# Right-angle geared motor for slow machine shafts

**Who needs it and why**
- Builders of conveyors, feeders and mixers. They want one slow, strong drive that slides onto the machine's shaft and is ready to wire.
- 10,000 units a year.

**Targets**
- Output speed 10 to 13 rpm, in either direction.
- At least 125 Nm, continuous, also when new.
- 6,000 N of radial load at the middle of the output bore.
- At most 560 mm long, 165 mm wide and 260 mm high from the feet, cable gland included.
- Under 20 kg, so that one fitter can lift it.
- 10,000 running hours with no oil change or greasing.

**Surroundings**
- Washed-down halls up to 40 °C; IP55.
- 400 V three-phase, 50 Hz. Some sites have 230 V three-phase.

**What it must fit**
- Machine shaft: 28 mm, with an 8 mm key to DIN 6885, over a length of 120 mm.
- Base: four M10 bolts on 120 x 90 mm, with the output axis 86 mm above the base.
- Flange mounting on either side: face 57 mm from the middle, 95 mm spigot, eight M8 threads on a 115 mm circle.
- Customers keep spare motors with the IEC 71 B14 face, and these must fit: flange 105 mm, spigot 70 mm, four M6 on 85 mm, shaft 14 x 30 mm with a 5 mm key.

**Cost**
- Works cost of 220 euros.

**The maker**
- A gearbox and motor works.
- It has no thread grinder.
- It has cutters for ordinary spur and helical gears only; any special gear cutter has to be bought.

# The design

**From 125 Nm back to the motor**

At 11.5 rpm, 125 Nm is 150 W at the machine's shaft. A right-angle reduction this large may lose a quarter or more, so I need a little over 200 W from the motor. The next standard rating is 0.25 kW, which suits the IEC 71 face. A four-pole motor turns at about 1,375 rpm loaded and at most 1,500 rpm. To stay between 10 and 13 rpm in both states, the ratio must lie between 115 and 137. I take 120:1: 11.5 rpm loaded, 12.5 rpm unloaded.

The motor gives 250 W / 144 rad/s = 1.74 Nm. Times 120, that is 208 Nm before losses, so the gearing has to be at least 60% efficient.

**Where the 120:1 is made**

One worm pair is the cheapest layout. With a 30 mm worm, a 120 mm wheel and a single start, its lead angle is only 1.9 degrees. At a friction of 0.07 it is about 31% efficient and gives 64 Nm. That fails by half.

Three stages with a bevel pair would waste little, but they need more gears and shafts, and bevel cutters that we don't own. The cost aim rules them out.

So I put a helical pair before a worm pair. At 4:1 and 30:1 the worm still has one start, a 7.6 degree lead and 64% efficiency. After about 6% for the helical pair, bearings and seals, that leaves about 125 Nm run in, but only 112 Nm new, at a friction of 0.09. At 8:1 and 15:1 the worm gets two starts, a 14.9 degree lead and 77%, which gives about 150 Nm. I take the second split.

**Fitting the envelope**

The worm lies 75 mm above the output axis, so 161 mm above the base. The helical pair has to shift the motor's axis by 40 mm one way or the other. Upward, the top of the terminal box would stand at 312 mm. Downward it stands at 232 mm, and the motor still clears the base by 48 mm. The terminal box goes on top: on the motor's side it would make the unit about 180 mm wide.

The units join by hollow shafts. The 14 mm motor shaft slides into the pinion's sleeve, and the 19 mm gear shaft into the worm, each with a key. Couplings between solid shaft ends would add at least 30 and 40 mm to the 509 mm, and miss 560. The face between worm box and helical stage is IEC 80 B14, so the worm box can also be driven by a motor with that face.

**The worm box**

At 150 Nm the wheel's teeth carry 150 / 0.06 = 2,500 N, and the worm takes the same force as thrust. Two taper roller bearings, 30303 and 32006, hold it. The thrust goes to a circlip in the housing one way and to the input flange the other, and a shim sets the end play.

Without a thread grinder I can't true a worm that a quench has moved. It is therefore nitriding steel, 31CrMoV9, with ground journals and polished flanks. The wheel is CuSn12 bronze with throated teeth, which wrap the worm and bear on lines. Bronze is dear, so only a 26 mm wide rim is bronze. It is shrunk and keyed on a grey iron hub.

The hub is 50 mm across at its bearings. At the corners of the 28 mm bore's keyway that leaves 7.2 mm of wall. It runs in two 6010 bearings. Each takes 3,000 N of the radial load and at worst about 1,700 N from the wheel's teeth, tilting included. Against a rating of about 21 kN, that is far more than 10,000 hours at 11.5 rpm.

A housing split through the shafts would cut the bearing seats in two and leave a long joint to seal. I keep it in one piece. The 129.4 mm wheel goes in through a 134 mm opening in one side, which a cover with a spigot and O-ring closes. Both sides have the machine's 95 mm spigot and eight M8 threads. Besides the pads at the base there are pads on the top and both ends.

**The helical stage**

Twelve and 96 teeth of normal module 0.7 at a helix of 19.1 degrees give 40.00 mm between axes. The pinion is shifted by +0.3 against undercut and the gear by -0.3, which keeps the distance. The tooth force is 1.74 / 0.00445 = 390 N. The pinion overhangs its bearing on a 7.5 mm neck, which sees about 100 MPa in bending with the thrust's share. Both gears are 20MnCr5, hobbed and case-hardened.

**The motor**

The stator core is 110 mm across and 60 mm long, with 24 slots and an air gap of 0.3 mm. It is shrunk into a finned frame. Aluminium grows more than steel, so the grip can be all but gone at about 88 °C, and a 3 mm spring pin holds the core as well. A shaft fan blows air along the fins. Its blades are radial because the motor runs both ways. Six leads end on six studs: links join them in star for 400 V or in delta for 230 V.

**Castings and bought parts**

Iron is 2.7 times as dense as aluminium. With the unit at about 18 kg, turning just 1.2 kg of aluminium into iron would use up the limit, and the housings weigh well over that. So all housings, covers and shields are A380. At 10,000 a year pressure die casting pays for its tools. Sand casting would need thicker walls and more machining on every piece. Die casting asks for even walls, cored thick places, about 1.5 degrees of draft and 0.5 mm of stock on machined seats.

The core sheets are stamped, the cowl is drawn and the fan moulded. Bearings, seals, keys, screws, the gland and the terminal board are bought in standard sizes.

**Order of assembly**

1. The wheel with its bearings goes into the worm housing, then the cover.
2. The worm is screwed into mesh from the input end. Far bearing, circlip, shim and input flange follow, then seals, oil and plug.
3. In the helical stage the pinion goes in with the motor adapter. The gear shaft is screwed into mesh and the oil filled in before the last cover closes the room, so this stage needs no plugs.
4. The wound stator is shrunk into the frame and pinned. Flange shield, rotor, rear shield, fan, cowl and terminal box follow.
5. Four screws or nuts join each unit to the next.

**Against the brief**

- Speed: met, 11.5 rpm loaded and 12.5 rpm at most.
- Torque: to be tested. I estimate 150 Nm run in, and 140 Nm new, at a friction of 0.09.
- Radial load: the bearings carry it; the castings are to be tested.
- Size: met, 509 x 146 x 232 mm over gland, cowl screws and lid, against 560 x 165 x 260 mm.
- Mass: about 18 kg by estimate, to be weighed.
- 10,000 hours without service: to be tested. Both gear rooms are filled for life with polyglycol oil, and the motor's bearings are sealed. The small 6201 behind the pinion is the shortest-lived bearing, at an estimated 16,000 hours.
- IP55 and 40 °C: to be tested. Lip seals, O-rings, gaskets and the gland close most joints; the motor's shields meet the frame metal to metal. Those two joints need a sealing compound, which isn't specified yet.
- Supply: met, by the links.
- Shaft, base, flange and motor faces: met. The bore is 28 mm by 120 mm with an 8 mm keyway. The base has M10 clearance holes on 120 x 90 mm, 86 mm below the axis. Both side faces lie 57 mm from the middle, with eight M8 on 115 mm round the 95 mm spigot. The 105 mm adapter takes the 70 mm spigot, four M6 on 85 mm and the 14 x 30 mm shaft with its 5 mm key.
- Cost: not costed; the parts and hours have to be added up against the 220 euros before release. Die castings, the bronze rim on an iron hub and the two-stage gearing serve it.

**What stays open**

- No cutter we own makes throated teeth. Milling them takes an estimated 2.6 hours a wheel, or 26,000 hours a year. A worm-wheel hob has to be bought before the series, or the cost aim is lost.
- If the machine jams, the stalled motor can load the bronze teeth up to their yield. Such a drive needs a torque limiter, which the model doesn't have. The buyer has still to say whether the machine can jam.
- A 14.9 degree lead doesn't lock. A hanging load needs a brake, and there is none in the model; whether any load can run back is also a question to the buyer.

design.py (build123d, millimetres) builds the pieces and their assembly, and ends with product, the parts list, where each made piece names the folder of its shop programs. Its other words: bodies: what moves as one, the first standing still; joins: how the copies of a body hold; joints: a tree, each at 0 in the pose drawn; couples: gears, screws, belts and cables; order: each copy with the way it comes from, and how far; show: about six seconds of the product at work; stands: false if it is held, hung or bolted down; mounted: what a wall, door or bench holds; yearly: how many are made in a year; spec: the ratings, loads, sizes and flows of such a product; harnesses: wires and cables with their ends, holds and runs, cut to length; fills: oil, gas, sand, potting or vacuum in a vessel, not drawn. Part 1 of 3:

FILE: design.py
"""Helical worm gear motor: size 75 worm box 15:1, helical stage 8:1, IEC 71 motor 0.25 kW."""
import math
from functools import cache

from build123d import *


STOCK = 0.5  # on the machined faces of die castings
DRAFT = 1.5
PLAY = 0.04  # off the diameter of a spigot
F7 = 0.03  # on the diameter of a hollow input, which takes an IEC j6 shaft
FLOAT = 0.15  # end play of a shaft between its ball bearings
LEAD_IN = 0.6  # at the mouth of a seal's seat
SHRUNK = 0.09  # on the diameter of a seat that is fitted warm
R12, R15, R17, R20, R25, R30, R50 = [(d + 0.01) / 2 for d in (12, 15, 17, 20, 25, 30, 50)]  # bearing journals, m5
H32, H35, H42, H47, H80 = [(d + 0.01) / 2 for d in (32, 35, 42, 47, 80)]  # sliding seats of the ball bearings, H7
N47, N55 = [(d - 0.014) / 2 for d in (47, 55)]  # seats of the taper bearings' cups, N7
PITCH, CLEAR = {3: 0.5, 4: 0.7, 5: 0.8, 6: 1, 8: 1.25}, {3: 3.4, 4: 4.5, 5: 5.5, 6: 6.6, 8: 9}  # metric threads and their clearance holes
CUT, KEEP = Mode.SUBTRACT, Mode.INTERSECT
UP = (Align.CENTER, Align.CENTER, Align.MIN)

# Worm box, size 75. Its pieces have z along the output axis, 0 in the middle, and y up.
AXIS_HEIGHT, CENTRES, BOX_TOP, BOX_SIDE = 86, 75, 119, 55
PAD_RISE, PAD_LONG, PAD_INNER, PAD_HOLE, PAD_EDGE, PAD_ACROSS = 1.5, 44, 36.5, 11, 26, 45  # holes 120 x 90
RIM, ROOF, BARREL, WAIST_TOP = 78, 112, 72, 54
TRAY = [(-RIM, RIM, -RIM, ROOF, BOX_SIDE, 41), (-77.5, 77.5, -77.5, 108, 41, 28),  # the hollow of each side, step by step: x, y and z, from and to
        (-77, 77, 57.5, 107.6, 28, 18), (-76.6, 53, 80, 107.3, 18, 3)]
PAD_X = AXIS_HEIGHT - PAD_EDGE
NUT_SEATS = [(x - 10.5, x + 10.5, 100, 111.6, 41, 35.5) for x in (-PAD_X, PAD_X)]  # room for an M10 nut under each top pad
TOP_FINS = [(0, -66, 24), (0, 58, 66), (20, -66, -9), (20, 11, 66)]  # z, from x, to x
CROSS_RIBS, SIDE_FINS = (66, 82.5), (84, 95)
FILLER_X, FILLER_TOP, FILLER_D, FILLER_PITCH, FILLER_RING = 42, 113, 16.662, 1.337, 1.5  # G3/8
OUT_FACE, OUT_END, OUT_SPIGOT, OUT_CIRCLE, OUT_THREAD = 57, 60, 95, 115, 14  # worm box 075 output face, 8 x M8
LOBE_R, SCALLOP_AT, SCALLOP_R = 71.5, 77, 15
COVER_SEAT, COVER_TOP, COVER_R, COVER_SPIGOT, COVER_CIRCLE, COVER_THREAD = 42, 47, 81, 134, 149, 12.5
COVER_GROOVE = (COVER_SPIGOT - 3.1, 36.5, 2.65)  # floor diameter, from z, width
HUB_D, HUB_BORE, HUB_KEYWAY, KEYWAY_TURN = 50, 28, (8, 17.3), -72  # DIN 6885 keyway: width, floor from the axis
HUB_SHOULDER, OUT_SEAL = 32, (50, 72, 8)
B6010, B6202, B6004, B6005, B6201 = (50, 80, 16), (15, 35, 11), (20, 42, 12), (25, 47, 12), (12, 32, 10)
B30303, B32006 = (17, 47, 15.25, 12), (30, 55, 17, 13)

# Worm set, right-handed
WORM_MODULE, STARTS, WHEEL_TEETH, WHEEL_BACKLASH, TIP_ROOM = 4, 2, 30, 0.2, 0.8
WHEEL_R, WORM_LEAD, FLANK = WORM_MODULE * WHEEL_TEETH / 2, STARTS * math.pi * WORM_MODULE, math.tan(math.radians(20))
WORM_R = CENTRES - WHEEL_R  # lead angle 14.9 degrees
WORM_TIP, WORM_ROOT, WORM_LONG, WORM_RAMP, WORM_FLAT = WORM_R + WORM_MODULE, WORM_R - WORM_MODULE, 44, 14, 3.4
THROAT, HOB_TIP, WORM_NECK = WORM_ROOT + TIP_ROOM, WORM_TIP + TIP_ROOM, WORM_ROOT - 0.1  # the worm's far end passes through the throat
FAR_SEAT, NEAR_SEAT, WORM_END, WORM_BORE_END = -68, 78, 108, 69  # x of the bearings' backs, the input end, the bore's floor
SHIM = 1  # picked at assembly for 0 to 0.05 of end play
FAR_BORED, NEAR_BORED, CORES_MEET, COVER_BORED = -50, 59, -52, 33  # where the machined seats and the two worm cores end
WHEEL_WIDE, WHEEL_TIP, WHEEL_CHAMFER, RIM_SEAT = 26, 64.7, 2.5, 84
CLIP_47 = (49.5, 1.75, 1.85)  # DIN 472: groove, ring, groove width
INPUT_CIRCLE, INPUT_THREAD, INPUT_LONG, INPUT_FLANGE = 82, 13.5, 28, 7.5
INPUT_GROOVE = (B32006[1] - 3.1, -4.65, 2.65)
B14_80, B14_71 = (120, 100, 80, 3), (105, 85, 70, 2.5)  # IEC 80 and 71 B14: flange, bolt circle, spigot, its height
SHAFT_80, SHAFT_71 = (19, 40, 6, 3.5, 2.8), (14, 30, 5, 3, 2.3)  # diameter, length, DIN 6885 key, depth in shaft, in hub

# Helical stage. Its pieces have z along the shafts, 0 on the worm box's input face, and y up.
OFFSET, CASE_FLANGE, CASE_FLATS, CASE_STEP, CASE_END, STAGE_LONG = 40, 9, 86, 48, 76, 98.5
DOME_HALF, TUBE_R, ADAPTER_SPIGOT, ADAPTER_CIRCLE, ADAPTER_FLANGE = 26, 31.5, 54, 64, 11
GEAR_MODULE, PINION_TEETH, GEAR_TEETH, HELIX, SHIFT, GEAR_BACKLASH = 0.7, 12, 96, 19.1, 0.3, 0.05
GEAR_AT, GEAR_WIDE, GEAR_HUB, GEAR_LONG, GEAR_SEAT, LID_DEEP = 20, 10, 32, 16, 18, 13
FRONT_BEARING, REAR_BEARING, NOSE_BEARING, SLEEVE_BEARING, SLEEVE_END = 6, 45, 39, 71, 95
CARRIER_GROOVE, ADAPTER_GROOVE = (B14_80[2] - 3.1, 6, 2.65), (ADAPTER_SPIGOT - 2.3, 72, 2)
EAR_CIRCLE, EAR_WIDE, EAR_POCKET, EAR_SINK, EAR_FACE, EAR_SEAT, LID_MOUTH = 95, 11.5, 12.7, 9, 0.2, 3.2, 4  # the cover's three ears lie sunk in the flange
CLIP_18, CLIP_14 = (17, 1.2, 1.3), (13.4, 1, 1.1)  # DIN 471: groove, ring, groove width

# Motor. Its pieces have z along the shaft, 0 on the flange's face, and y up.
FRAME_FROM, FRAME_TO, FRAME_R, FIN_R, LUG_LONG, LUG_CIRCLE = 30, 144, 58.5, 66.5, 8.5, 126
FINS_ACROSS, FINS_UP = (13, 26, 39), (10.5, 21, 31.5, 42)
FOOT_FACE, FOOT_Y, FOOT_Z, FOOT_PAD = 55, 41, (66, 114), (19, 17)
PLATE_Z, PLATE_SIZE, PLATE_HOLES, PLATE_SEAT = 89, (70, 46, 1.52, 2.5), 61, 67
NECK_Z, NECK_SIDE, NECK_TOP, NECK_SCREWS = 69, 66, 69, 57
STATOR_D, STATOR_BORE, AIR_GAP, CORE_FROM, CORE_LONG = 110, 67, 0.3, 58, 60
SLOTS, SLOT, HEADS = 24, (37.5, 2.3, 44.5, 3.2), (36, 50, 19, 3)  # slot: two radii with their half widths; heads: radii, length, room for the liners' cuffs
BARS, BAR, SKEW, END_RING, ROTOR_SEAT = 18, (20, 1.15, 29.6, 2.8), 15, (13, 32.8, 7), 20
WATTS, RPM = 250, 1375  # at the shaft, on 400 V and 0.9 A in star
DRIVE_BEARING, FAN_BEARING, SHIELD_END, FAN_AT, FAN_HUB, SHAFT_END = 9, 149, 170, 174, 18, 196
COWL_FROM, COWL_TO, COWL_R, COWL_SHEET, COWL_SCREW, COWL_TURN = 138, 210, 69.5, 0.76, 148.5, 6  # the cowl's screws are turned to clear the shield bolts
COWL_OUTLINE = [(COWL_R, 158), (66.7, 166), (66.7, 193), (54, COWL_TO)]
GRILLE_HOLE, GRILLE = 7.5, [tuple(Vector(9.5 * n, 0).rotate(Axis.Z, 60 * k / n))[:2] for n in range(1, 5) for k in range(6 * n)]
TBOX_SIDE, TBOX_RIM, TBOX_HIGH, TBOX_FLOOR, LID_SCREWS, LID_RIM, LID_HIGH = 84, 94, 31, 3, 85, 4, 9
ENTRY_APART, ENTRY_Z, ENTRY_FACE, ENTRY_PAD = 36, 14, 46.2, 72  # 2 x M20 x 1.5, on a pad that is flush with the rim
GASKET, SQUEEZED, LOCK = 1, 0.8, 0.9  # a gasket as cut and as fitted; a spring washer pressed flat
BOARD_X, BOARD_Z, STUD_GRID, EARTH_AT, BARE_SEAT, BARE_D = 8, 8, 16, (-14, -22), TBOX_FLOOR - 0.3, 9
LABEL = (30, 20, 0.1, 1.5)  # long, wide, thick, corner

# Wiring. Places are taken from the middle of the terminal box's underside: x toward the fan, y toward the back, z up.
LEAD_WIRE, LEAD_COLOURS, AMPS = "0.5 mm2 silicone 600 V", {"U": "red", "V": "white", "W": "blue"}, 0.9  # a phase carries the same in star and delta
WELDS = [(-19, 58, 18.5), (-23, 68, 28), (-27, 78, 38)]  # staggered joints with the winding wire: x, degrees from the top, lead up to the lacing
NOOK, LACED_AT = (-14.5, 50.8), (37.5, 22.5)  # the sleeves lie between winding head and core: x, radius; laced between slots, degrees from the top
LEAD_WINDOW, WINDOW_ROUND = (-16.5, 9, 32), 1.5  # in the frame: x, long, wide; its edge in the bore is deburred
DUCTS = [(33, [(-17, -7, -17)]), (63, [(-16, 10.5, -18.5), (-15.5, 7, -9), (-6, 6, -4.5), (12, 4, -8)])]  # lacing to gasket, near and far row: length, way through the neck
LEAD_HOLES, LEAD_HOLE_D = [(-17.5, 0), (24, 0)], 4.2  # in the box gasket, which grips the 4.5 sleeves
SLEEVE_PROUD, SLEEVE_LEAN = 5, 12  # over the gasket, and degrees away from the board
FLOOR_WINDOWS = [(-18, -6.5, 22, 29), (EARTH_AT[0], -20, 14, 16), (*LEAD_HOLES[1], 12, 16)]  # in the box: near sleeve and earth lug, earth screw, far sleeve
TAILS, LUG_TURN = (33, 32, 38), 30  # enough lead to lift each lug over its stud; the lugs are turned away from the cable entries
BOARD_HIGH, STUD_LONG, STUD_COLLAR = 8, 16, 3
WASHER, NUT, RING_LUG = 0.8, 3.2, 0.8  # M4, thick; a link is as thick as a washer


def turned(*profile):
    """A closed (r, z) profile revolved about z."""
    with BuildPart() as part:
        with BuildSketch(Plane.XZ):
            Polygon(*profile, align=None)
        revolve(axis=Axis.Z)
    return part.part


def rod(*profile):
    """All between the axis and an open (r, z) profile."""
    return turned((0, profile[0][1]), *profile, (0, profile[-1][1]))


def beyond(profile, way):
    """What a lathe tool takes off: all on one side of a profile, toward +z or -z."""
    far = way * 300
    return turned((profile[0][0], far), *profile, (profile[-1][0], far))


def mouth(r, z, way):
    """The lead-in of a bore that opens at z toward +z or -z, from inside to 1 beyond the face."""
    return [(r, z - way * LEAD_IN), (r + LEAD_IN + 1, z + way)]


def ring(inner, outer, z, long):
    return turned((inner / 2, z), (outer / 2, z), (outer / 2, z + long), (inner / 2, z + long))


def pin(d, long):
    """A drafted boss or core pin, d across at z = 0 and thinner toward z = long."""
    return rod((d / 2, 0), (d / 2 - abs(long) * math.tan(math.radians(DRAFT)), long))


@cache
def tapped(d, depth):
    """A blind metric thread along -z, with the rest of its drilled hole."""
    r, end = (d - PITCH[d]) / 2, depth + 1.6 * PITCH[d]
    return turned((0, 0), (d / 2, 0), (d / 2, -depth), (r, -depth), (r, -end), (0, -end - 0.36 * r))


def centre_hole(z, way):
    """For the lathe's and the grinder's centre"""
    return turned((0, z), (2, z), (0, z + way * 3.5))


def pitch_radius(module, teeth, helix):
    return module * teeth / math.cos(math.radians(helix)) / 2


def gear_lead(module, teeth, helix):
    return math.pi * module * teeth / math.sin(math.radians(helix))


@cache
def toothed(module, teeth, helix, wide, shift, backlash):
    """Involute helical teeth from z = 0 to wide; half way up, a tooth lies on +x."""
    r = pitch_radius(module, teeth, helix)
    angle = math.atan(math.tan(math.radians(20)) / math.cos(math.radians(helix)))
    base, root, tip = r * math.cos(angle), r + (shift - 1.25) * module, r + (shift + 1) * module
    half = (math.pi / 2 + 2 * shift * math.tan(math.radians(20))) / teeth - backlash / 2 / r + math.tan(angle) - angle
    twist = 360 * wide / gear_lead(module, teeth, helix)
    radii = [root + (tip - root) * k / 5 for k in range(6)]
    flank = [(s, math.degrees(half - math.tan(a := math.acos(min(base / s, 1))) + a)) for s in radii]
    polar = lambda s, a: Vector(s, 0).rotate(Axis.Z, a - twist / 2)
    with BuildLine() as tooth:
        Spline([polar(s, -a) for s, a in flank])
        ThreePointArc(polar(tip, -flank[-1][1]), polar(tip, 0), polar(tip, flank[-1][1]))
        Spline([polar(s, a) for s, a in flank])
        ThreePointArc(polar(*flank[0]), polar(root, 180 / teeth), polar(root, 360 / teeth - flank[0][1]))
    section = Face(Wire([edge.rotate(Axis.Z, 360 * k / teeth) for k in range(teeth) for edge in tooth.edges()]))
    return Solid.extrude_linear_with_rotation(section, (0, 0, 0), (0, 0, wide), twist)


def key_seat(floor, z, wide, long):
    """A round-ended keyway on +x."""
    with BuildPart() as seat:
        with BuildSketch(Plane.YZ.offset(floor)):
            with Locations((0, z)):
                SlotOverall(long, wide, rotation=90)
        extrude(amount=wide)
    return seat.part


def keyway(wide, floor, z, long):
    """A hub's keyway on +x."""
    return Solid.make_box(floor, wide, long, Plane((0, -wide / 2, z)))


def at(z):
    return Pos(0, 0, z)


def circle_of(diameter, count, start, z=0):
    return [Pos(0, 0, z) * place for place in PolarLocations(diameter / 2, count, start).local_locations]


# ---------------------------------------------------------------- worm box

FLIP = Rot(180, 0, 0)
WORM_AXIS = Location(Plane((0, CENTRES, 0), x_dir=(0, 0, -1), z_dir=(1, 0, 0)))
FILLER_SEAT = Location(Plane((FILLER_X, FILLER_TOP, 0), x_dir=(1, 0, 0), z_dir=(0, 1, 0)))
PAD_FACES = [  # each face of the box, and the places of its holes along it
    (Plane((0, BOX_TOP, 0), x_dir=(1, 0, 0), z_dir=(0, 1, 0)), (-PAD_X, PAD_X)),
    (Plane((0, -AXIS_HEIGHT, 0), x_dir=(1, 0, 0), z_dir=(0, -1, 0)), (-PAD_X, PAD_X)),
    (Plane((AXIS_HEIGHT, 0, 0), x_dir=(0, 1, 0), z_dir=(1, 0, 0)), (-PAD_X, BOX_TOP - PAD_EDGE)),
    (Plane((-AXIS_HEIGHT, 0, 0), x_dir=(0, 1, 0), z_dir=(-1, 0, 0)), (-PAD_X, BOX_TOP - PAD_EDGE))]
PAD_HOLES = [[Location(face) * Pos(u, v) for u in along for v in (-PAD_ACROSS, PAD_ACROSS)] for face, along in PAD_FACES]
OUT_HOLES = circle_of(OUT_CIRCLE, 8, 0, OUT_FACE)
COVER_HOLES = circle_of(COVER_CIRCLE, 8, 22.5, COVER_SEAT)
INPUT_HOLES = circle_of(INPUT_CIRCLE, 6, 0)
OUT_FACE_CUT = [(35, OUT_END), (OUT_SPIGOT / 2 - 0.5, OUT_END), (OUT_SPIGOT / 2, OUT_END - 0.5), (OUT_SPIGOT / 2, OUT_FACE), (LOBE_R + 1, OUT_FACE)]
OUT_SHOULDER = HUB_SHOULDER + B6010[2] + FLOAT / 2
OUT_BORE_CUT = [(H80, HUB_SHOULDER - 1), (H80, OUT_SHOULDER), (OUT_SEAL[1] / 2, OUT_SHOULDER), *mouth(OUT_SEAL[1] / 2, OUT_END, 1)]


@cache
def output_face():
    """The lobed face, spigot and bearing boss that cover and housing share, as cast."""
    top, end = OUT_FACE + STOCK, OUT_END + STOCK
    with BuildPart() as face:
        with BuildSketch(Plane.XY.offset(COVER_TOP)):
            Circle(LOBE_R)
            with PolarLocations(SCALLOP_AT, 8, 22.5):
                Circle(SCALLOP_R - 0.4, mode=CUT)
        extrude(amount=top - COVER_TOP, taper=2)
        with BuildSketch(Plane.XY.offset(top)):
            Circle(LOBE_R - 3.5)
            Circle(52, mode=CUT)
            with PolarLocations(SCALLOP_AT, 8, 22.5):
                Circle(SCALLOP_R + 3.5, mode=CUT)
            with PolarLocations(OUT_CIRCLE / 2, 8):
                Circle(6.5, mode=CUT)
                Rectangle(30, 8, mode=CUT)  # ribs narrowed beside the threads
            with PolarLocations(55.2, 8, 22.5):
                Circle(4, mode=CUT)
        extrude(amount=COVER_TOP - top, taper=2, mode=CUT)
        add(rod((44, HUB_SHOULDER), (44.4, 42.5), (66.5, 42.5), (66.5, COVER_TOP), (48.3, COVER_TOP), (47.9, end)))
        with Locations((0, 0, 42.5)), PolarLocations(OUT_CIRCLE / 2, 8):
            add(rod((6.2, 0), (5.2, -3), (2.5, -5.5)))  # bosses behind the threads
        with BuildSketch(Plane.XY.offset(42.5)):
            Circle(49)
            Circle(44.5, mode=CUT)
            with PolarLocations(47, 8):
                Rectangle(8, 2.5, mode=CUT)
        extrude(amount=7.5, taper=3, mode=CUT)  # coring round the bearing
        add(rod((39.6, HUB_SHOULDER), (39.2, 47.5), (35.6, 47.5), (35.2, end)), mode=CUT)
        with BuildPart(mode=CUT):
            add(turned((39, end), (43.5, end), (43.1, 53), (39.4, 53)))
            with PolarLocations(41, 4):
                Box(8, 2.5, 2 * (OUT_END - 4), mode=CUT)  # ribs across the groove
        with Locations(*OUT_HOLES), Locations((0, 0, STOCK)):
            add(pin(6, -OUT_THREAD), mode=CUT)
    return face.part


def worm_room():
    """The cored passage for the worm and its bearings"""
    return WORM_AXIS * rod((23.25, -AXIS_HEIGHT - STOCK), (22.65, CORES_MEET), (23.7, CORES_MEET), (25.3, 46), (26.4, 46), (27.25, AXIS_HEIGHT + STOCK))


def input_pins():
    """Cored holes in the input face: six for threads, two to thin the side bosses"""
    return [WORM_AXIS * hole * at(AXIS_HEIGHT + STOCK) * pin(4.6, -15) for hole in INPUT_HOLES + circle_of(67, 2, 0)]


def housing_half():
    """The outside of the casting, on one side of its middle plane."""
    mid, high, rim, end = (BOX_TOP - AXIS_HEIGHT) / 2, BOX_TOP + AXIS_HEIGHT, AXIS_HEIGHT - PAD_RISE, AXIS_HEIGHT + STOCK
    roof = Plane((0, ROOF, 0), x_dir=(1, 0, 0), z_dir=(0, 1, 0))
    tube = WORM_AXIS * rod((30.2, -end), (31, -45.5), (29, -43), (29, 43), (32.8, 45.5), (32.2, end)) - Solid.make_box(131, 9, 30, Plane((-78, 104.7, 0), x_dir=(1, 0, 0), z_dir=(0, -0.03, 1)))
    with BuildPart() as half:
        with BuildSketch() as outline, Locations((0, mid)):
            Rectangle(2 * rim, high - 2 * PAD_RISE)
            chamfer(outline.vertices(), 2.5)
        extrude(amount=BOX_SIDE - 1)
        with BuildSketch(Plane.XY.offset(PAD_INNER)) as pads, Locations((0, mid)):
            Rectangle(2 * end, high + 2 * STOCK)
            chamfer(pads.vertices(), 5.5)
            Rectangle(2 * (AXIS_HEIGHT - PAD_LONG), 2 * high, mode=CUT)
            Rectangle(2 * high, high - 2 * PAD_LONG, mode=CUT)
        extrude(amount=BOX_SIDE - PAD_INNER)
        for left, right, low, top, start, floor in TRAY + NUT_SEATS:
            with BuildSketch(Plane.XY.offset(start)), Locations(((left + right) / 2, (low + top) / 2)):
                RectangleRounded(right - left, top - low, 1.5)
            extrude(amount=floor - start, taper=DRAFT, mode=CUT)
        with BuildSketch(*[Plane((s * rim, 79, 0), x_dir=(0, 1, 0), z_dir=(s, 0, 0)) for s in (1, -1)]):
            RectangleRounded(58, 70, 3)
        extrude(amount=-3, taper=5, mode=CUT)  # sunk panels in the ends
        add(rod((COVER_R + 0.6, 40), (COVER_R + 1, BOX_SIDE)), mode=CUT)  # room for the cover
        with BuildPart(mode=CUT):  # the waist between the trays
            add(turned((BARREL - 1, 0), (BARREL - 1, 22.5), (130, 24.8), (130, 0)))
            split(bisect_by=Plane.XZ.offset(-WAIST_TOP))
        with BuildSketch(roof.offset(8)):
            Rectangle(4 * rim, 2 * PAD_INNER + 1)
        extrude(amount=-8, taper=3, mode=CUT)
        with BuildSketch(roof):
            for z, first, last in TOP_FINS:
                with Locations(((first + last) / 2, -z)):
                    RectangleRounded(last - first, 3.5, 1.2)
        extrude(amount=5, taper=4)
        with BuildSketch(roof), Locations(*[(s * x, 0) for x in CROSS_RIBS for s in (1, -1)]):
            Rectangle(3.5, 2 * PAD_INNER + 4)
        extrude(amount=5.2, taper=4)
        with BuildSketch(*[Plane.YZ.offset(x) for x in (-PAD_X, PAD_X)]):
            Polygon((ROOF, 31), (ROOF + 4.5, PAD_INNER + 1), (ROOF, PAD_INNER + 1), align=None)
        extrude(amount=13, both=True)  # wall over the nut's room
        with BuildSketch(Plane.XY.offset(15)), Locations(*[(0, y) for y in SIDE_FINS]):
            RectangleRounded(78, 3.8, 1.5)
        extrude(amount=25, taper=DRAFT)
        for x, long, wide, top in [(74, 14, 13.6, 47.5), (63, 12, 7.5, 43)]:  # boss of an input flange screw, and its nose
            with BuildSketch(Plane.XY.offset(25)), Locations((x, CENTRES)):
                RectangleRounded(long, wide, 2)
            extrude(amount=top - 25, taper=DRAFT)
        with BuildSketch(Plane.XY.offset(17)), Locations((73, ROOF - 5)):
            Rectangle(14, 6)
        extrude(amount=4, taper=DRAFT)  # web behind the upper one
        add([tube, rod((BARREL + 0.5, 22.7), (BARREL, COVER_SEAT + STOCK)), FILLER_SEAT * rod((12.8, -13), (12.2, STOCK)),
             *[WORM_AXIS * hole * rod((3, start), (6.2, start + 4), (5.7, end)) for hole, start in zip(INPUT_HOLES[2:5], (66.5, 74, 52))]])
        add(Pos(63.5, 41, 28) * pin(5.5, -8.5), mode=CUT)  # coring behind the lower boss
        with BuildPart(mode=CUT):  # the roof dips to the tube over the input bearing
            with BuildSketch(roof):
                for first, last in [(56.5, CROSS_RIBS[0] - 2), (CROSS_RIBS[0] + 2, CROSS_RIBS[1] - 2)]:
                    with Locations(((first + last) / 2, -7.7)):
                        RectangleRounded(last - first, 11.4, 1.5)
            extrude(amount=-9, taper=3)
            add(tube, mode=CUT)
        with BuildSketch(*[Plane(hole * Pos(0, 0, STOCK)) for holes in PAD_HOLES for hole in holes if hole.position.Z > 0]), GridLocations(24, 0, 2, 1):
            RectangleRounded(8, 11, 1.5)
        extrude(amount=-4, taper=4, mode=CUT)
        split(bisect_by=Plane.XY)
    return half.part


@cache
def housing_casting():
    with BuildPart() as housing:
        add(housing_half())
        mirror(about=Plane.XY)
        add([*[hole * rod((7, -17), (6.5, STOCK)) for hole in COVER_HOLES], rod((BARREL, -COVER_SEAT - STOCK), (BARREL - 0.2, -COVER_TOP))])
        add([rod((60, -COVER_TOP), (60, -42.5), (65, -42.5), (COVER_SPIGOT / 2 - 0.4, COVER_SEAT + STOCK)), worm_room(), FILLER_SEAT * at(STOCK) * pin(14, -16),
             *[hole * at(STOCK) * pin(6, -COVER_THREAD) for hole in COVER_HOLES], *input_pins()], mode=CUT)
        add(FLIP * output_face())
    return housing.part


def make_worm_housing():
    far, near, spigot = N47, N55, COVER_SPIGOT / 2
    with BuildPart() as housing:
        add(housing_casting())
        with Locations((0, (BOX_TOP - AXIS_HEIGHT) / 2)):
            Box(2 * AXIS_HEIGHT, BOX_TOP + AXIS_HEIGHT, 200, mode=KEEP)
        add([rod((spigot, COVER_BORED), (spigot, COVER_SEAT - 1), (spigot + 1, COVER_SEAT), (COVER_R + 0.3, COVER_SEAT), (COVER_R + 0.3, COVER_SEAT + 1)),
             FLIP * beyond(OUT_FACE_CUT, 1), FILLER_SEAT * rod((FILLER_D / 2, -17), (FILLER_D / 2, 0), (12.5, 0), (12.5, 1)),
             WORM_AXIS * rod((far, FAR_BORED), *mouth(far, -AXIS_HEIGHT, -1)), WORM_AXIS * rod((near, NEAR_BORED), (near, AXIS_HEIGHT - 1), (near + 1, AXIS_HEIGHT))], mode=CUT)
        add([FLIP * rod(*OUT_BORE_CUT), WORM_AXIS * ring(40, CLIP_47[0], FAR_SEAT - CLIP_47[2], CLIP_47[2]),
             *[hole * tapped(8, COVER_THREAD) for hole in COVER_HOLES], *[FLIP * hole * tapped(8, OUT_THREAD) for hole in OUT_HOLES],
             *[WORM_AXIS * hole * at(AXIS_HEIGHT) * tapped(6, INPUT_THREAD) for hole in INPUT_HOLES]], mode=CUT)
        with Locations(*sum(PAD_HOLES, [])):
            Hole(PAD_HOLE / 2, 13)
    return housing.part


COVER_CUT = [(61, 34), (COVER_SPIGOT / 2 - 0.8, 34), ((COVER_SPIGOT - 3 * PLAY) / 2, 34.8), ((COVER_SPIGOT - 3 * PLAY) / 2, COVER_SEAT), (COVER_R + 1, COVER_SEAT)]


@cache
def cover_casting():
    with BuildPart() as cover:
        add(turned((62.3, 33.5), (67.4, 33.5), (67.7, COVER_SEAT - STOCK), (COVER_R, COVER_SEAT - STOCK), (COVER_R - 0.2, COVER_TOP - 1),
                   (COVER_R - 1.2, COVER_TOP), (62, COVER_TOP), (62, 42.5)))
        add(output_face())
        with Locations((0, 0, COVER_TOP)), PolarLocations(75.5, 4, 45):
            add(pin(5.5, 1))  # clamping pads
        with BuildSketch(Plane.XY.offset(COVER_SEAT - STOCK)), PolarLocations(69, 8):
            Rectangle(2.4, 12)
        extrude(amount=3.5, taper=3, mode=CUT)  # coring under the lobes
    return cover.part


def make_output_cover():
    with BuildPart() as cover:
        add(cover_casting())
        add([beyond(COVER_CUT, -1), rod(*OUT_BORE_CUT), beyond(OUT_FACE_CUT, 1), ring(COVER_GROOVE[0], 140, *COVER_GROOVE[1:])], mode=CUT)
        with Locations(*COVER_HOLES):
            Hole(CLEAR[8] / 2, COVER_TOP - COVER_SEAT + 1)
        with Locations(*OUT_HOLES):
            add(tapped(8, OUT_THREAD), mode=CUT)
    return cover.part


INPUT_BACK, INPUT_SEAT, INPUT_SEAL = INPUT_LONG - INPUT_FLANGE, 8, (30, 47, 7)
INPUT_SPIGOT_CUT = [(21, -7), (B32006[1] / 2 - 0.6, -7), ((B32006[1] - PLAY) / 2, -6.4), ((B32006[1] - PLAY) / 2, 0), (50, 0)]
INPUT_FACE_CUT = [(61, INPUT_LONG), (B14_80[2] / 2, INPUT_LONG), (B14_80[2] / 2, INPUT_LONG - 3.5), (30, INPUT_LONG - 3.5)]
INPUT_BORE_CUT = [(INPUT_SEAL[1] / 2 + 0.6, 10), (INPUT_SEAL[1] / 2, 9.4), (INPUT_SEAL[1] / 2, 2), (20, 2)]


@cache
def input_flange_casting():
    face = INPUT_LONG + STOCK
    with BuildPart() as flange:
        add(rod((27.9, -7.5), (28.1, -STOCK), (36, -STOCK), (37, INPUT_BACK), (58.8, INPUT_BACK), (59.8, INPUT_BACK + 1), (B14_80[0] / 2, face)))
        with Locations(*INPUT_HOLES):
            add(rod((7.5, -STOCK), (8, INPUT_BACK)))
        add(rod((22.3, -7.5), (21.9, 2.5), (23, 2.5), (23.2, 10), (28, 10), (28.3, 5), (32, 5), (32.7, 25), (39.5, 25), (39.6, face)), mode=CUT)
        with Locations(*INPUT_HOLES):
            add(rod((5.4, INPUT_SEAT), (5.9, face)), mode=CUT)
        with BuildSketch(Plane.XY.offset(face)), PolarLocations(60, 2):
            Rectangle(12, 10)
        extrude(amount=-4.5, taper=3, mode=CUT)  # notches to prise the stages apart
    return flange.part


def make_input_flange():
    with BuildPart() as flange:
        add(input_flange_casting())
        add([beyond(INPUT_SPIGOT_CUT, -1), beyond(INPUT_FACE_CUT, 1), beyond(INPUT_BORE_CUT, 1), ring(INPUT_GROOVE[0], 60, *INPUT_GROOVE[1:])], mode=CUT)
        with Locations(*INPUT_HOLES, *STAGE_HOLES):
            Hole(CLEAR[6] / 2, 30)
    return flange.part


WORM_PROFILE = [(R17 - 0.8, FAR_SEAT), (R17, FAR_SEAT + 1), (R17, FAR_SEAT + B30303[2]), (WORM_NECK, FAR_SEAT + B30303[2]),
                (WORM_NECK, -WORM_LONG / 2 - WORM_RAMP), (WORM_TIP, -WORM_LONG / 2), (WORM_TIP, WORM_LONG / 2), (WORM_NECK, WORM_LONG / 2 + WORM_RAMP), (WORM_NECK, 44),
                (18, 56), (18, NEAR_SEAT - B32006[2]), (R30, NEAR_SEAT - B32006[2]), (R30, WORM_END - 2), (14.3, WORM_END)]
WORM_KEYWAY = (SHAFT_80[2], SHAFT_80[0] / 2 + SHAFT_80[4], WORM_BORE_END + 5, WORM_END - WORM_BORE_END - 5)
WORM_RELIEF = (25.6, WORM_BORE_END + 1, 4)  # the keyway cutter runs out here


def make_worm():
    top = WORM_TIP + 0.3
    wide = WORM_FLAT / 2 + (top - WORM_ROOT) * FLANK
    with BuildPart() as gap:
        with BuildSketch(Plane.XZ):
            Polygon((WORM_ROOT, -WORM_FLAT / 2), (top, -wide), (top, wide), (WORM_ROOT, WORM_FLAT / 2), align=None)
        sweep(path=Edge.make_helix(WORM_LEAD, WORM_LEAD, WORM_R), is_frenet=True)
    with BuildPart() as worm:
        add(rod(*WORM_PROFILE))
        for k in range(-4, 3):
            add(Pos(0, 0, k * WORM_LEAD / STARTS) * gap.part & rod((30, -40), (30, 40)), mode=CUT)
        r = (SHAFT_80[0] + F7) / 2
        add(rod((r, WORM_BORE_END), (r, WORM_END - 0.5), (r + 0.5, WORM_END)), mode=CUT)
        add([keyway(*WORM_KEYWAY), ring(10, *WORM_RELIEF), centre_hole(FAR_SEAT, 1)], mode=CUT)
    return worm.part


RIM_KEY = (8, 7, 20)
HUB_PROFILE = [(HUB_D / 2 - 0.7, -OUT_END), (R50, 1.5 - OUT_END), (R50, -HUB_SHOULDER), (29, -HUB_SHOULDER), (29, -18), (RIM_SEAT / 2 + 4, -18), (RIM_SEAT / 2 + 4, -WHEEL_WIDE / 2),
               ((RIM_SEAT + SHRUNK) / 2, -WHEEL_WIDE / 2), ((RIM_SEAT + SHRUNK) / 2, WHEEL_WIDE / 2), (RIM_SEAT / 2 - 0.7, 15), (29, 15), (29, HUB_SHOULDER),
               (R50, HUB_SHOULDER), (R50, OUT_END - 1.5), (HUB_D / 2 - 0.7, OUT_END)]


def make_output_hub():
    r = HUB_BORE / 2
    with BuildPart() as hub:
        add(rod(*HUB_PROFILE))
        add(rod((r + 0.5, -OUT_END), (r, 0.5 - OUT_END), (r, OUT_END - 0.5), (r + 0.5, OUT_END)), mode=CUT)
        add([keyway(*HUB_KEYWAY, -OUT_END, 2 * OUT_END), key_seat(RIM_SEAT / 2 - 4, 0, RIM_KEY[0], RIM_KEY[2])], mode=CUT)
    return hub.part


def hobbed(radius, z, side):
    """A point on one flank of the gap on +x: the furthest that a hob of the worm's form reaches at this radius and height, as it rolls with the wheel."""
    def reached(turn):
        depth = CENTRES - radius * math.cos(turn)
        half = (WORM_LEAD / STARTS - WORM_FLAT + WHEEL_BACKLASH) / 2 - (math.hypot(depth, z) - WORM_ROOT) * FLANK
        return turn + (half + side * math.atan2(z, depth) * WORM_LEAD / math.tau - radius * math.sin(turn)) / WHEEL_R
    span = math.acos(min(wheel_root(z) / radius, 1))
    return Vector(radius, 0, z).rotate(Axis.Z, side * math.degrees(max(reached(span * k / 100) for k in range(-100, 101))))


def wheel_root(z):
    return CENTRES - math.sqrt(HOB_TIP ** 2 - z ** 2)


def wheel_gap(z):
    """The gap between two teeth at this height, with a round root."""
    root = wheel_root(z)
    radii = [root + TIP_ROOM + (WHEEL_TIP - root) * (k / 6) ** 1.5 for k in range(7)]
    left, right = [[hobbed(radius, z, side) for radius in radii] for side in (1, -1)]
    floor = (hobbed(root, z, 1) + hobbed(root, z, -1)) / 2
    with BuildLine() as outline:
        Spline(*left[::-1], floor, *right)
        Line(left[-1], right[-1])
    return Face(outline.wire())


WHEEL_RIM = [(WHEEL_TIP - WHEEL_CHAMFER, -WHEEL_WIDE / 2), (WHEEL_TIP, WHEEL_CHAMFER - WHEEL_WIDE / 2), (WHEEL_TIP, WHEEL_WIDE / 2 - WHEEL_CHAMFER), (WHEEL_TIP - WHEEL_CHAMFER, WHEEL_WIDE / 2)]


def make_worm_wheel():
    """Throated: its teeth wrap the worm and bear on lines across the face. The rim is shrunk and keyed on the hub, not cast round it"""
    r, side = RIM_SEAT / 2, WHEEL_WIDE / 2
    gap = loft([wheel_gap((side + 0.5) * k / 4) for k in range(-4, 5)])
    with BuildPart() as wheel:
        with BuildSketch(Plane.XZ):
            Polygon((r, side), (r, 1 - side), (r + 1, -side), *WHEEL_RIM, align=None)
            with Locations((CENTRES, 0)):
                Circle(THROAT, mode=CUT)
        revolve(axis=Axis.Z)
        with PolarLocations(0, WHEEL_TEETH, 180 / WHEEL_TEETH):
            add(gap, mode=CUT)
        add(keyway(RIM_KEY[0], r + 3.3, -side, WHEEL_WIDE), mode=CUT)
    return wheel.part


# ---------------------------------------------------------------- helical stage

PINION_AXIS = Pos(0, -OFFSET)
ADAPTER_HOLES, STAGE_HOLES = circle_of(ADAPTER_CIRCLE, 4, 45), circle_of(B14_80[1], 4, 45)
ADAPTER_BACK, ADAPTER_SEAT, ADAPTER_THREAD = STAGE_LONG - ADAPTER_FLANGE, STAGE_LONG - 8, 12
EAR_HOLES = circle_of(EAR_CIRCLE, 3, 90)


def ears(z, wide):
    """The ears of the helical cover, or their pockets, as a sketch."""
    with BuildSketch(Plane.XY.offset(z)) as sketch, Locations(*EAR_HOLES):
        Circle(wide / 2)
        Rectangle(9.5, wide, align=(Align.MAX, Align.CENTER))
    return sketch.sketch


def gear_room():
    """The cored room for the gear and its rear bearing"""
    with BuildPart() as room:
        with BuildSketch(Plane.XY.offset(REAR_BEARING)):
            Circle(37.5)
            Circle(20.8, mode=CUT)
            with Locations((0, 30.5)):
                Rectangle(43, 30, mode=KEEP)
        extrude(amount=25, taper=DRAFT)
        split(bisect_by=Plane((0, 37, 61), z_dir=(0, 0.38, 1)), keep=Keep.BOTTOM)
        with BuildSketch(Plane.XY.offset(REAR_BEARING)):
            with Locations((0, 2)):
                Rectangle(46.4, 32)
            with Locations((23.5, -16.5), (-23.5, -16.5)):
                Circle(3.7)
            Circle(20.5, mode=CUT)
        extrude(amount=13.5, taper=DRAFT)
        add(rod((43.8, -STOCK), (39.6, LID_MOUTH - 0.3), (39.3, LID_DEEP - STOCK), (38.4, LID_DEEP - STOCK), (37.7, REAR_BEARING), (17.2, REAR_BEARING),
                (16.9, REAR_BEARING + 10.5), (14, REAR_BEARING + 10.5), (13.9, 57)))
        extrude(ears(-STOCK, EAR_POCKET - 2 * STOCK), amount=EAR_SEAT, taper=3)
    return room.part


def pinion_room():
    """The cored room for the pinion and the adapter's nose"""
    with BuildPart() as room:
        add(PINION_AXIS * rod((25.4, 14), (26.7, CASE_END + STOCK)))
        add(rod((21.3, 14), (20.4, 58.5), (19, 60)), mode=CUT)
    return room.part


def helical_coring():
    """Core pins for the threads, and pockets in the flange's face and the dome's end"""
    end = CASE_END + STOCK
    with BuildPart() as cores:
        add([PINION_AXIS * hole * at(end) * pin(4, -ADAPTER_THREAD) for hole in ADAPTER_HOLES])
        for hole, deep in zip(STAGE_HOLES, (7, 7, 14, 14)):
            add(hole * at(-STOCK) * pin(4.6, deep))
        with BuildSketch(Plane.XY.offset(end)), Locations((0, 1.5)):
            RectangleRounded(45, 22, 3)
        extrude(amount=62.5 - end, taper=2)
        with BuildSketch(Plane.XY.offset(-STOCK)):
            Circle(56)
            Circle(46.5, mode=CUT)
            with Locations(*STAGE_HOLES):
                Rectangle(20, 13, mode=CUT)
            with Locations(*EAR_HOLES):
                Rectangle(20, 19, mode=CUT)
        extrude(amount=5.5, taper=3)
        with BuildSketch(Plane.XY.offset(5.5 - STOCK)):
            SlotArc(CenterArc((0, 0), 51.25, -116, 52), 8)
        extrude(amount=4, taper=3)
        with Locations((26, -40, -STOCK), (-26, -40, -STOCK)):
            add(pin(4.8, 11))
    return cores.part


@cache
def helical_housing_casting():
    flat, end = CASE_FLATS / 2, CASE_END + STOCK
    with BuildPart() as half:
        add(rod((B14_80[0] / 2, -STOCK), (B14_80[0] / 2, 10)))
        with BuildSketch(Plane.XZ):  # the back of the flange leans with the draft
            Polygon((0, 11), (0, CASE_FLANGE + 0.6), (70, CASE_FLANGE - 0.8), (70, 11), align=None)
        extrude(amount=70, both=True, mode=CUT)
        with BuildSketch(Plane.XY.offset(5)):
            Polygon((0, -32.5), (30, -31.5), (flat, -18.5), (flat, 18), (18, flat), (0, flat + 0.6), align=None)
        extrude(amount=CASE_STEP - 4)
        with BuildSketch(Plane.YZ.offset(flat - 1)), Locations((2, 26)):
            Rectangle(14, 42)
        extrude(amount=2.2, taper=10)  # raised strip
        with BuildSketch(Plane.XZ):
            Polygon((0, 50), (50, 50), (50, CASE_STEP - 0.4), (0, CASE_STEP + 1), align=None)
        extrude(amount=70, both=True, mode=CUT)
        with BuildPart():  # the dome over the rear bearing
            with BuildSketch(Plane.YZ):
                Polygon((-25, 40), (flat + 0.6, 40), (flat + 0.6, 54), (40.5, 64), (10, 75.5), (-25, 75.5), align=None)
            extrude(amount=DOME_HALF, taper=DRAFT)
            with BuildSketch(Plane.XY.offset(40)):
                Polygon((18, flat), (flat, 18), (flat, 60), (1, 60), align=None)
            extrude(amount=40, mode=CUT)
        with BuildPart():  # gussets
            with BuildSketch(Plane.YZ.offset(24)), Locations((15, 53), (-5, 53)):
                Rectangle(3.6, 14)
            extrude(amount=flat - 26, taper=2)
            split(bisect_by=Plane((flat - 2, 0, CASE_STEP), z_dir=(0.65, 0, 1)), keep=Keep.BOTTOM)
        add(PINION_AXIS * rod((15, 7), (TUBE_R - 2, 8.5), (TUBE_R, end)))
        with BuildSketch(Plane.YZ):
            Polygon((-60, 9), (-72.5, 9), (-78, end), (-60, end), align=None)
        extrude(amount=2, taper=5)  # keel
        with BuildSketch(Plane.YZ):
            Polygon((40, 9), (flat + 1.8, 9), (flat + 1.8, 53), (41.3, 64.2), (39, 64.2), align=None)
        extrude(amount=2, taper=5)  # ridge
        for hole, start, foot in [(ADAPTER_HOLES[0], 46, -16), (ADAPTER_HOLES[3], 56, -64)]:
            x, y, _ = (PINION_AXIS * hole).position
            with BuildPart():  # bosses of the adapter's screws
                with BuildSketch(Plane.XY.offset(end)):
                    SlotCenterPoint((0, foot), (x, y), 16)
                extrude(amount=start - 1 - end)
                split(bisect_by=Plane((x, 0, start), z_dir=(-0.03, 0, 1)))
        for hole in STAGE_HOLES[3:]:
            with BuildSketch(Plane.YZ.offset(20)), Locations((hole.position.Y, 12)):
                RectangleRounded(13, 16, 4)
            extrude(amount=21, taper=2)
        split(bisect_by=Plane.YZ)
    with BuildPart() as housing:
        add(half.part)
        mirror(about=Plane.YZ)
        add([gear_room(), pinion_room()], mode=CUT)
        add(helical_coring(), mode=CUT)
    return housing.part


def make_helical_housing():
    with BuildPart() as housing:
        add(helical_housing_casting())
        with Locations((0, 0, CASE_END / 2)):
            Box(200, 200, CASE_END, mode=KEEP)
        r = B14_80[2] / 2
        add(rod((r + LID_MOUTH, 0), (r, LID_MOUTH), (r, LID_DEEP)), mode=CUT)
        add(rod((H35, REAR_BEARING), (H35, REAR_BEARING + B6202[2] + FLOAT)), mode=CUT)
        extrude(ears(0, EAR_POCKET), amount=EAR_SEAT, mode=CUT)
        with Locations(*EAR_HOLES):
            Hole(2, CASE_FLANGE + 1)
        with Locations(FLIP), PolarLocations(B14_80[1] / 2, 4, 45):
            add(tapped(6, 12), mode=CUT)
        with Locations(PINION_AXIS):
            r = ADAPTER_SPIGOT / 2
            add(rod((r, CASE_END - 8), (r, CASE_END - 0.8), (r + 0.8, CASE_END)), mode=CUT)
            with Locations((0, 0, CASE_END)), Locations(*ADAPTER_HOLES):
                add(tapped(5, ADAPTER_THREAD), mode=CUT)
    return housing.part


CARRIER_SEAL, CARRIER_R, CARRIER_END, EAR_TIP = (20, 35, 7), (B14_80[2] - PLAY) / 2, LID_DEEP - 0.5, (EAR_CIRCLE + EAR_WIDE) / 2
CARRIER_OUT_CUT = [(35, CARRIER_END), (39.2, CARRIER_END), (CARRIER_R, CARRIER_END - 1.5), (CARRIER_R, EAR_SEAT), (EAR_TIP + 1, EAR_SEAT)]
CARRIER_SPIGOT_CUT = [(16, -B14_80[3]), (39.5, -B14_80[3]), (CARRIER_R, -2.5), (CARRIER_R, EAR_FACE), (EAR_TIP + 1, EAR_FACE)]
CARRIER_BORE_CUT = [(H42, 19), (H42, FRONT_BEARING), (CARRIER_SEAL[1] / 2, FRONT_BEARING), *mouth(CARRIER_SEAL[1] / 2, -B14_80[3], -1)]


@cache
def carrier_casting():
    """The cover of the helical stage: it slides into the housing, carries the front bearing, and its end is the IEC 80 spigot"""
    with BuildPart() as carrier:
        add(turned((16.9, -3.5), (40.5, -3.5), (40.7, EAR_FACE - STOCK), (40.4, LID_DEEP), (35.4, LID_DEEP), (35, 1.5), (25.5, 1.5), (25, 18),
                   (20.7, 18), (20.3, FRONT_BEARING + STOCK), (17.2, FRONT_BEARING + STOCK)))
        extrude(ears(EAR_FACE - STOCK, EAR_WIDE), amount=EAR_SEAT - EAR_FACE + 2 * STOCK, taper=3)
        with BuildSketch(Plane.XY.offset(1.5)), PolarLocations(30.5, 6):
            Rectangle(13, 3.5)
        extrude(amount=9, taper=3)
    return carrier.part


def make_helical_cover():
    with BuildPart() as carrier:
        add(carrier_casting())
        add([beyond(CARRIER_OUT_CUT, 1), beyond(CARRIER_SPIGOT_CUT, -1), rod(*CARRIER_BORE_CUT), ring(CARRIER_GROOVE[0], 90, *CARRIER_GROOVE[1:])], mode=CUT)
        with Locations(*[at(EAR_FACE) * hole * FLIP for hole in EAR_HOLES]):
            CounterSinkHole(CLEAR[4] / 2, EAR_SINK / 2, EAR_SEAT, 90)
    return carrier.part


ADAPTER_SPIGOT_CUT = [(25, 68), (ADAPTER_SPIGOT / 2 - 0.8, 68), ((ADAPTER_SPIGOT - PLAY) / 2, 69.5), ((ADAPTER_SPIGOT - PLAY) / 2, CASE_END), (39, CASE_END)]
ADAPTER_FACE_CUT = [(54, STAGE_LONG), (B14_71[2] / 2, STAGE_LONG), (B14_71[2] / 2, STAGE_LONG - 3), (H47 + LEAD_IN, STAGE_LONG - 3),
                    (H47, STAGE_LONG - 3 - LEAD_IN), (H47, SLEEVE_BEARING), (18, SLEEVE_BEARING)]
ADAPTER_NOSE_CUT = [(H32, 66), (H32, NOSE_BEARING - FLOAT), (12, NOSE_BEARING - FLOAT)]
NOSE_END = NOSE_BEARING - 2.5
SLEEVE_CLIP = SLEEVE_BEARING + B6005[2]

@cache
def adapter_casting():
    face = STAGE_LONG + STOCK
    with BuildPart() as adapter:
        add(rod((18.6, NOSE_END), (19.2, 61), (24, 61), (24.3, 67.5), (27.4, 67.5), (27.7, CASE_END - STOCK), (31, CASE_END - STOCK), (31.3, ADAPTER_BACK),
                (B14_71[0] / 2 - 0.3, ADAPTER_BACK), (B14_71[0] / 2, face)))
        with Locations(*ADAPTER_HOLES):
            add(rod((3.2, CASE_END - STOCK), (2.9, ADAPTER_BACK)), mode=CUT)  # the screws lie bare in flutes, which leaves a spanner room at the motor's nuts
        add(rod((13, NOSE_END), (13.2, NOSE_BEARING + STOCK), (15.2, NOSE_BEARING + STOCK), (15.7, 64.5), (19.5, 64.5), (19.8, SLEEVE_BEARING + STOCK),
                (22.7, SLEEVE_BEARING + STOCK), (23.2, 96), (34.5, 96), (34.6, face)), mode=CUT)
        with Locations(*ADAPTER_HOLES):
            add(rod((2.2, ADAPTER_BACK), (2.4, ADAPTER_SEAT), (4.6, ADAPTER_SEAT), (4.9, face)), mode=CUT)
        with Locations((0, 0, face)), PolarLocations(B14_71[1] / 2, 4, 45):
            add(pin(6, -9.5), mode=CUT)
        with BuildSketch(Plane.XY.offset(face)):
            Circle(48.5)
            Circle(38.5, mode=CUT)
            with PolarLocations(B14_71[1] / 2, 4, 45):
                Rectangle(20, 15, mode=CUT)
        extrude(amount=-7, taper=3, mode=CUT)  # coring
        with BuildSketch(Plane.XY.offset(96)):
            Circle(33)
            Circle(27.5, mode=CUT)
            with Locations(*ADAPTER_HOLES):
                Rectangle(20, 15, mode=CUT)
        extrude(amount=-5, taper=3, mode=CUT)  # coring
        with BuildSketch(Plane.XY.offset(face)), PolarLocations(51, 2, -21):
            Rectangle(9, 14)
        extrude(amount=-6.5, taper=3, mode=CUT)  # notches to prise the motor off
    return adapter.part


def make_motor_adapter():
    with BuildPart() as adapter:
        add(adapter_casting())
        add([beyond(ADAPTER_SPIGOT_CUT, -1), beyond(ADAPTER_FACE_CUT, 1), beyond(ADAPTER_NOSE_CUT, 1), ring(ADAPTER_GROOVE[0], 58, *ADAPTER_GROOVE[1:]),
             ring(40, CLIP_47[0], SLEEVE_CLIP, CLIP_47[2])], mode=CUT)
        with Locations((0, 0, ADAPTER_SEAT)):
            with Locations(*ADAPTER_HOLES):
                Hole(CLEAR[5] / 2, 4)
            with PolarLocations(B14_71[1] / 2, 4, 45):
                Hole(CLEAR[6] / 2, 12)
    return adapter.part


PINION_FROM, PINION_WIDE = GEAR_AT - 1, GEAR_WIDE + 2
PINION_TIP = pitch_radius(GEAR_MODULE, PINION_TEETH, HELIX) + (1 + SHIFT) * GEAR_MODULE
SLEEVE_PROFILE = [(3.75, PINION_FROM + PINION_WIDE), (3.75, NOSE_BEARING - 5.5), (PINION_TIP, NOSE_BEARING - 0.5), (R12, NOSE_BEARING + 0.5),  # the neck rises as the hob runs out
                  (R12, NOSE_BEARING + B6201[2]), (8.5, NOSE_BEARING + B6201[2]), (8.5, 58), (14.5, 67), (14.5, SLEEVE_BEARING), (R25, SLEEVE_BEARING), (R25, SLEEVE_END - 1.5), (12, SLEEVE_END)]
SLEEVE_FLOOR = 67
SLEEVE_KEYWAY = (SHAFT_71[2], SHAFT_71[0] / 2 + SHAFT_71[4], SLEEVE_FLOOR + 4, SLEEVE_END - SLEEVE_FLOOR - 4)
SLEEVE_RELIEF = (19.6, SLEEVE_FLOOR + 1, 3)  # the keyway cutter runs out here


def make_pinion_sleeve():
    with BuildPart() as sleeve:
        add(rod(*SLEEVE_PROFILE))
        add(Pos(0, 0, PINION_FROM) * toothed(GEAR_MODULE, PINION_TEETH, HELIX, PINION_WIDE, SHIFT, GEAR_BACKLASH))
        r = (SHAFT_71[0] + F7) / 2
        add(rod((r, SLEEVE_FLOOR), (r, SLEEVE_END - 0.5), (r + 0.5, SLEEVE_END)), mode=CUT)
        add([keyway(*SLEEVE_KEYWAY), ring(10, *SLEEVE_RELIEF)], mode=CUT)
    return sleeve.part


def make_helical_gear():
    with BuildPart() as gear:
        add(toothed(GEAR_MODULE, GEAR_TEETH, -HELIX, GEAR_WIDE, -SHIFT, GEAR_BACKLASH))
        Cylinder(GEAR_HUB / 2, GEAR_LONG, align=UP)
        r = GEAR_SEAT / 2
        add(rod((r + 0.6, 0), (r, 0.6), (r, GEAR_LONG)), mode=CUT)
        add(keyway(SHAFT_80[2], r + SHAFT_80[4], 0, GEAR_LONG), mode=CUT)
    return gear.part


STUB_R, SEAT_R = SHAFT_80[0] / 2, (GEAR_SEAT + 0.03) / 2
GEAR_SHAFT_PROFILE = [(STUB_R - 0.5, -SHAFT_80[1]), (STUB_R, 0.5 - SHAFT_80[1]), (STUB_R, -5), (R20, -3.5), (R20, FRONT_BEARING + B6004[2]), (12.5, FRONT_BEARING + B6004[2]), (12.5, GEAR_AT),
                      (SEAT_R, GEAR_AT), (SEAT_R, REAR_BEARING - 1), (SEAT_R - 0.3, REAR_BEARING), (R15, REAR_BEARING), (R15, 55.5), (7, 56)]
GEAR_SHAFT_KEYS = [(SHAFT_80[0] / 2 - SHAFT_80[3], -23, SHAFT_80[2], 28), (GEAR_SEAT / 2 - SHAFT_80[3], GEAR_AT + GEAR_LONG / 2, SHAFT_80[2], 14)]  # floor, middle, width, length


def make_gear_shaft():
    with BuildPart() as shaft:
        add(rod(*GEAR_SHAFT_PROFILE))
        add(ring(CLIP_18[0], 30, GEAR_AT + GEAR_LONG, CLIP_18[2]), mode=CUT)
        add([key_seat(*key) for key in GEAR_SHAFT_KEYS], mode=CUT)
    return shaft.part


def make_label():
    with BuildPart() as label:
        with BuildSketch():
            RectangleRounded(*LABEL[:2], LABEL[3])
        extrude(amount=LABEL[2])
    return label.part


# ---------------------------------------------------------------- motor

LUG_HOLES = circle_of(LUG_CIRCLE, 4, 0)
NUT_PLACES = [at(z) * hole * turn for z, turn in ((FRAME_FROM + LUG_LONG + 1, Location()), (FRAME_TO - LUG_LONG, FLIP)) for hole in LUG_HOLES]
BLIND_LUG = NUT_PLACES.pop(1)  # under the terminal box: a blind thread keeps the box shut
NECK = Location(Plane((0, NECK_TOP, NECK_Z), x_dir=(0, 0, 1), z_dir=(0, 1, 0)))  # x toward the fan, y across, z up
NECK_HOLES = GridLocations(NECK_SCREWS, NECK_SCREWS, 2, 2).local_locations
PIN_AT, PIN_D, PIN_DEEP = 20, 3, 2.5  # the core's spring pin: from the shoulder, across, its hole in the core
STATOR_PIN = Pos(0, FRAME_R, CORE_FROM + PIN_AT) * Rot(-90, 0, 0)
CORE_HOLE = Pos(0, STATOR_D / 2, PIN_AT) * Rot(-90, 0, 0)
FOOT_HOLES = [Location(Plane((s * FOOT_FACE, y, z), z_dir=(s, 0, 0))) for s in (1, -1) for y in (FOOT_Y, -FOOT_Y) for z in FOOT_Z]
PLATE = Location(Plane((-PLATE_SEAT, 0, PLATE_Z), x_dir=(0, 0, 1), z_dir=(-1, 0, 0)))
PLATE_SCREWS = GridLocations(PLATE_HOLES, 0, 2, 1).local_locations
COWL_HOLES = [Rot(0, 0, a - COWL_TURN) * Pos(COWL_R, 0, COWL_SCREW) * Rot(0, 90, 0) for a in range(0, 360, 90)]
MOTOR_SEAL = (15, 26, 7)
WAVE = (29, 34.6, 0.4, 1.7)  # wave washer: bore, outside, sheet, fitted height; it is 3.8 high when free
WAVE_SEAT = FAN_BEARING + B6202[2] + WAVE[3]


def lugs(z, wide=11):
    """Four bolt lugs, as a sketch."""
    with BuildSketch(Plane.XY.offset(z)) as sketch:
        with PolarLocations(LUG_CIRCLE / 2, 4):
            Circle(wide / 2)
            Polygon((0, -wide / 2), (0, wide / 2), (-8, wide / 2 + 1), (-8, -wide / 2 - 1), align=None)
    return sketch.sketch


SPIGOT_SEAT_CUT = [(STATOR_D / 2 + 1, FRAME_FROM), (STATOR_D / 2, FRAME_FROM + 1), (STATOR_D / 2, FRAME_FROM + 5), (53, FRAME_FROM + 5)]
STATOR_SEAT_CUT = [(53, CORE_FROM), (STATOR_D / 2, CORE_FROM), (STATOR_D / 2, FRAME_TO - 1), (STATOR_D / 2 + 1, FRAME_TO)]
BORE_WAIST = 75


def frame_bore():
    """As cast: two cores that meet at the waist."""
    wide = STATOR_D / 2 - 0.3
    return rod((wide - 0.3, FRAME_FROM - STOCK), (wide - 1.2, BORE_WAIST), (wide, FRAME_TO + STOCK))
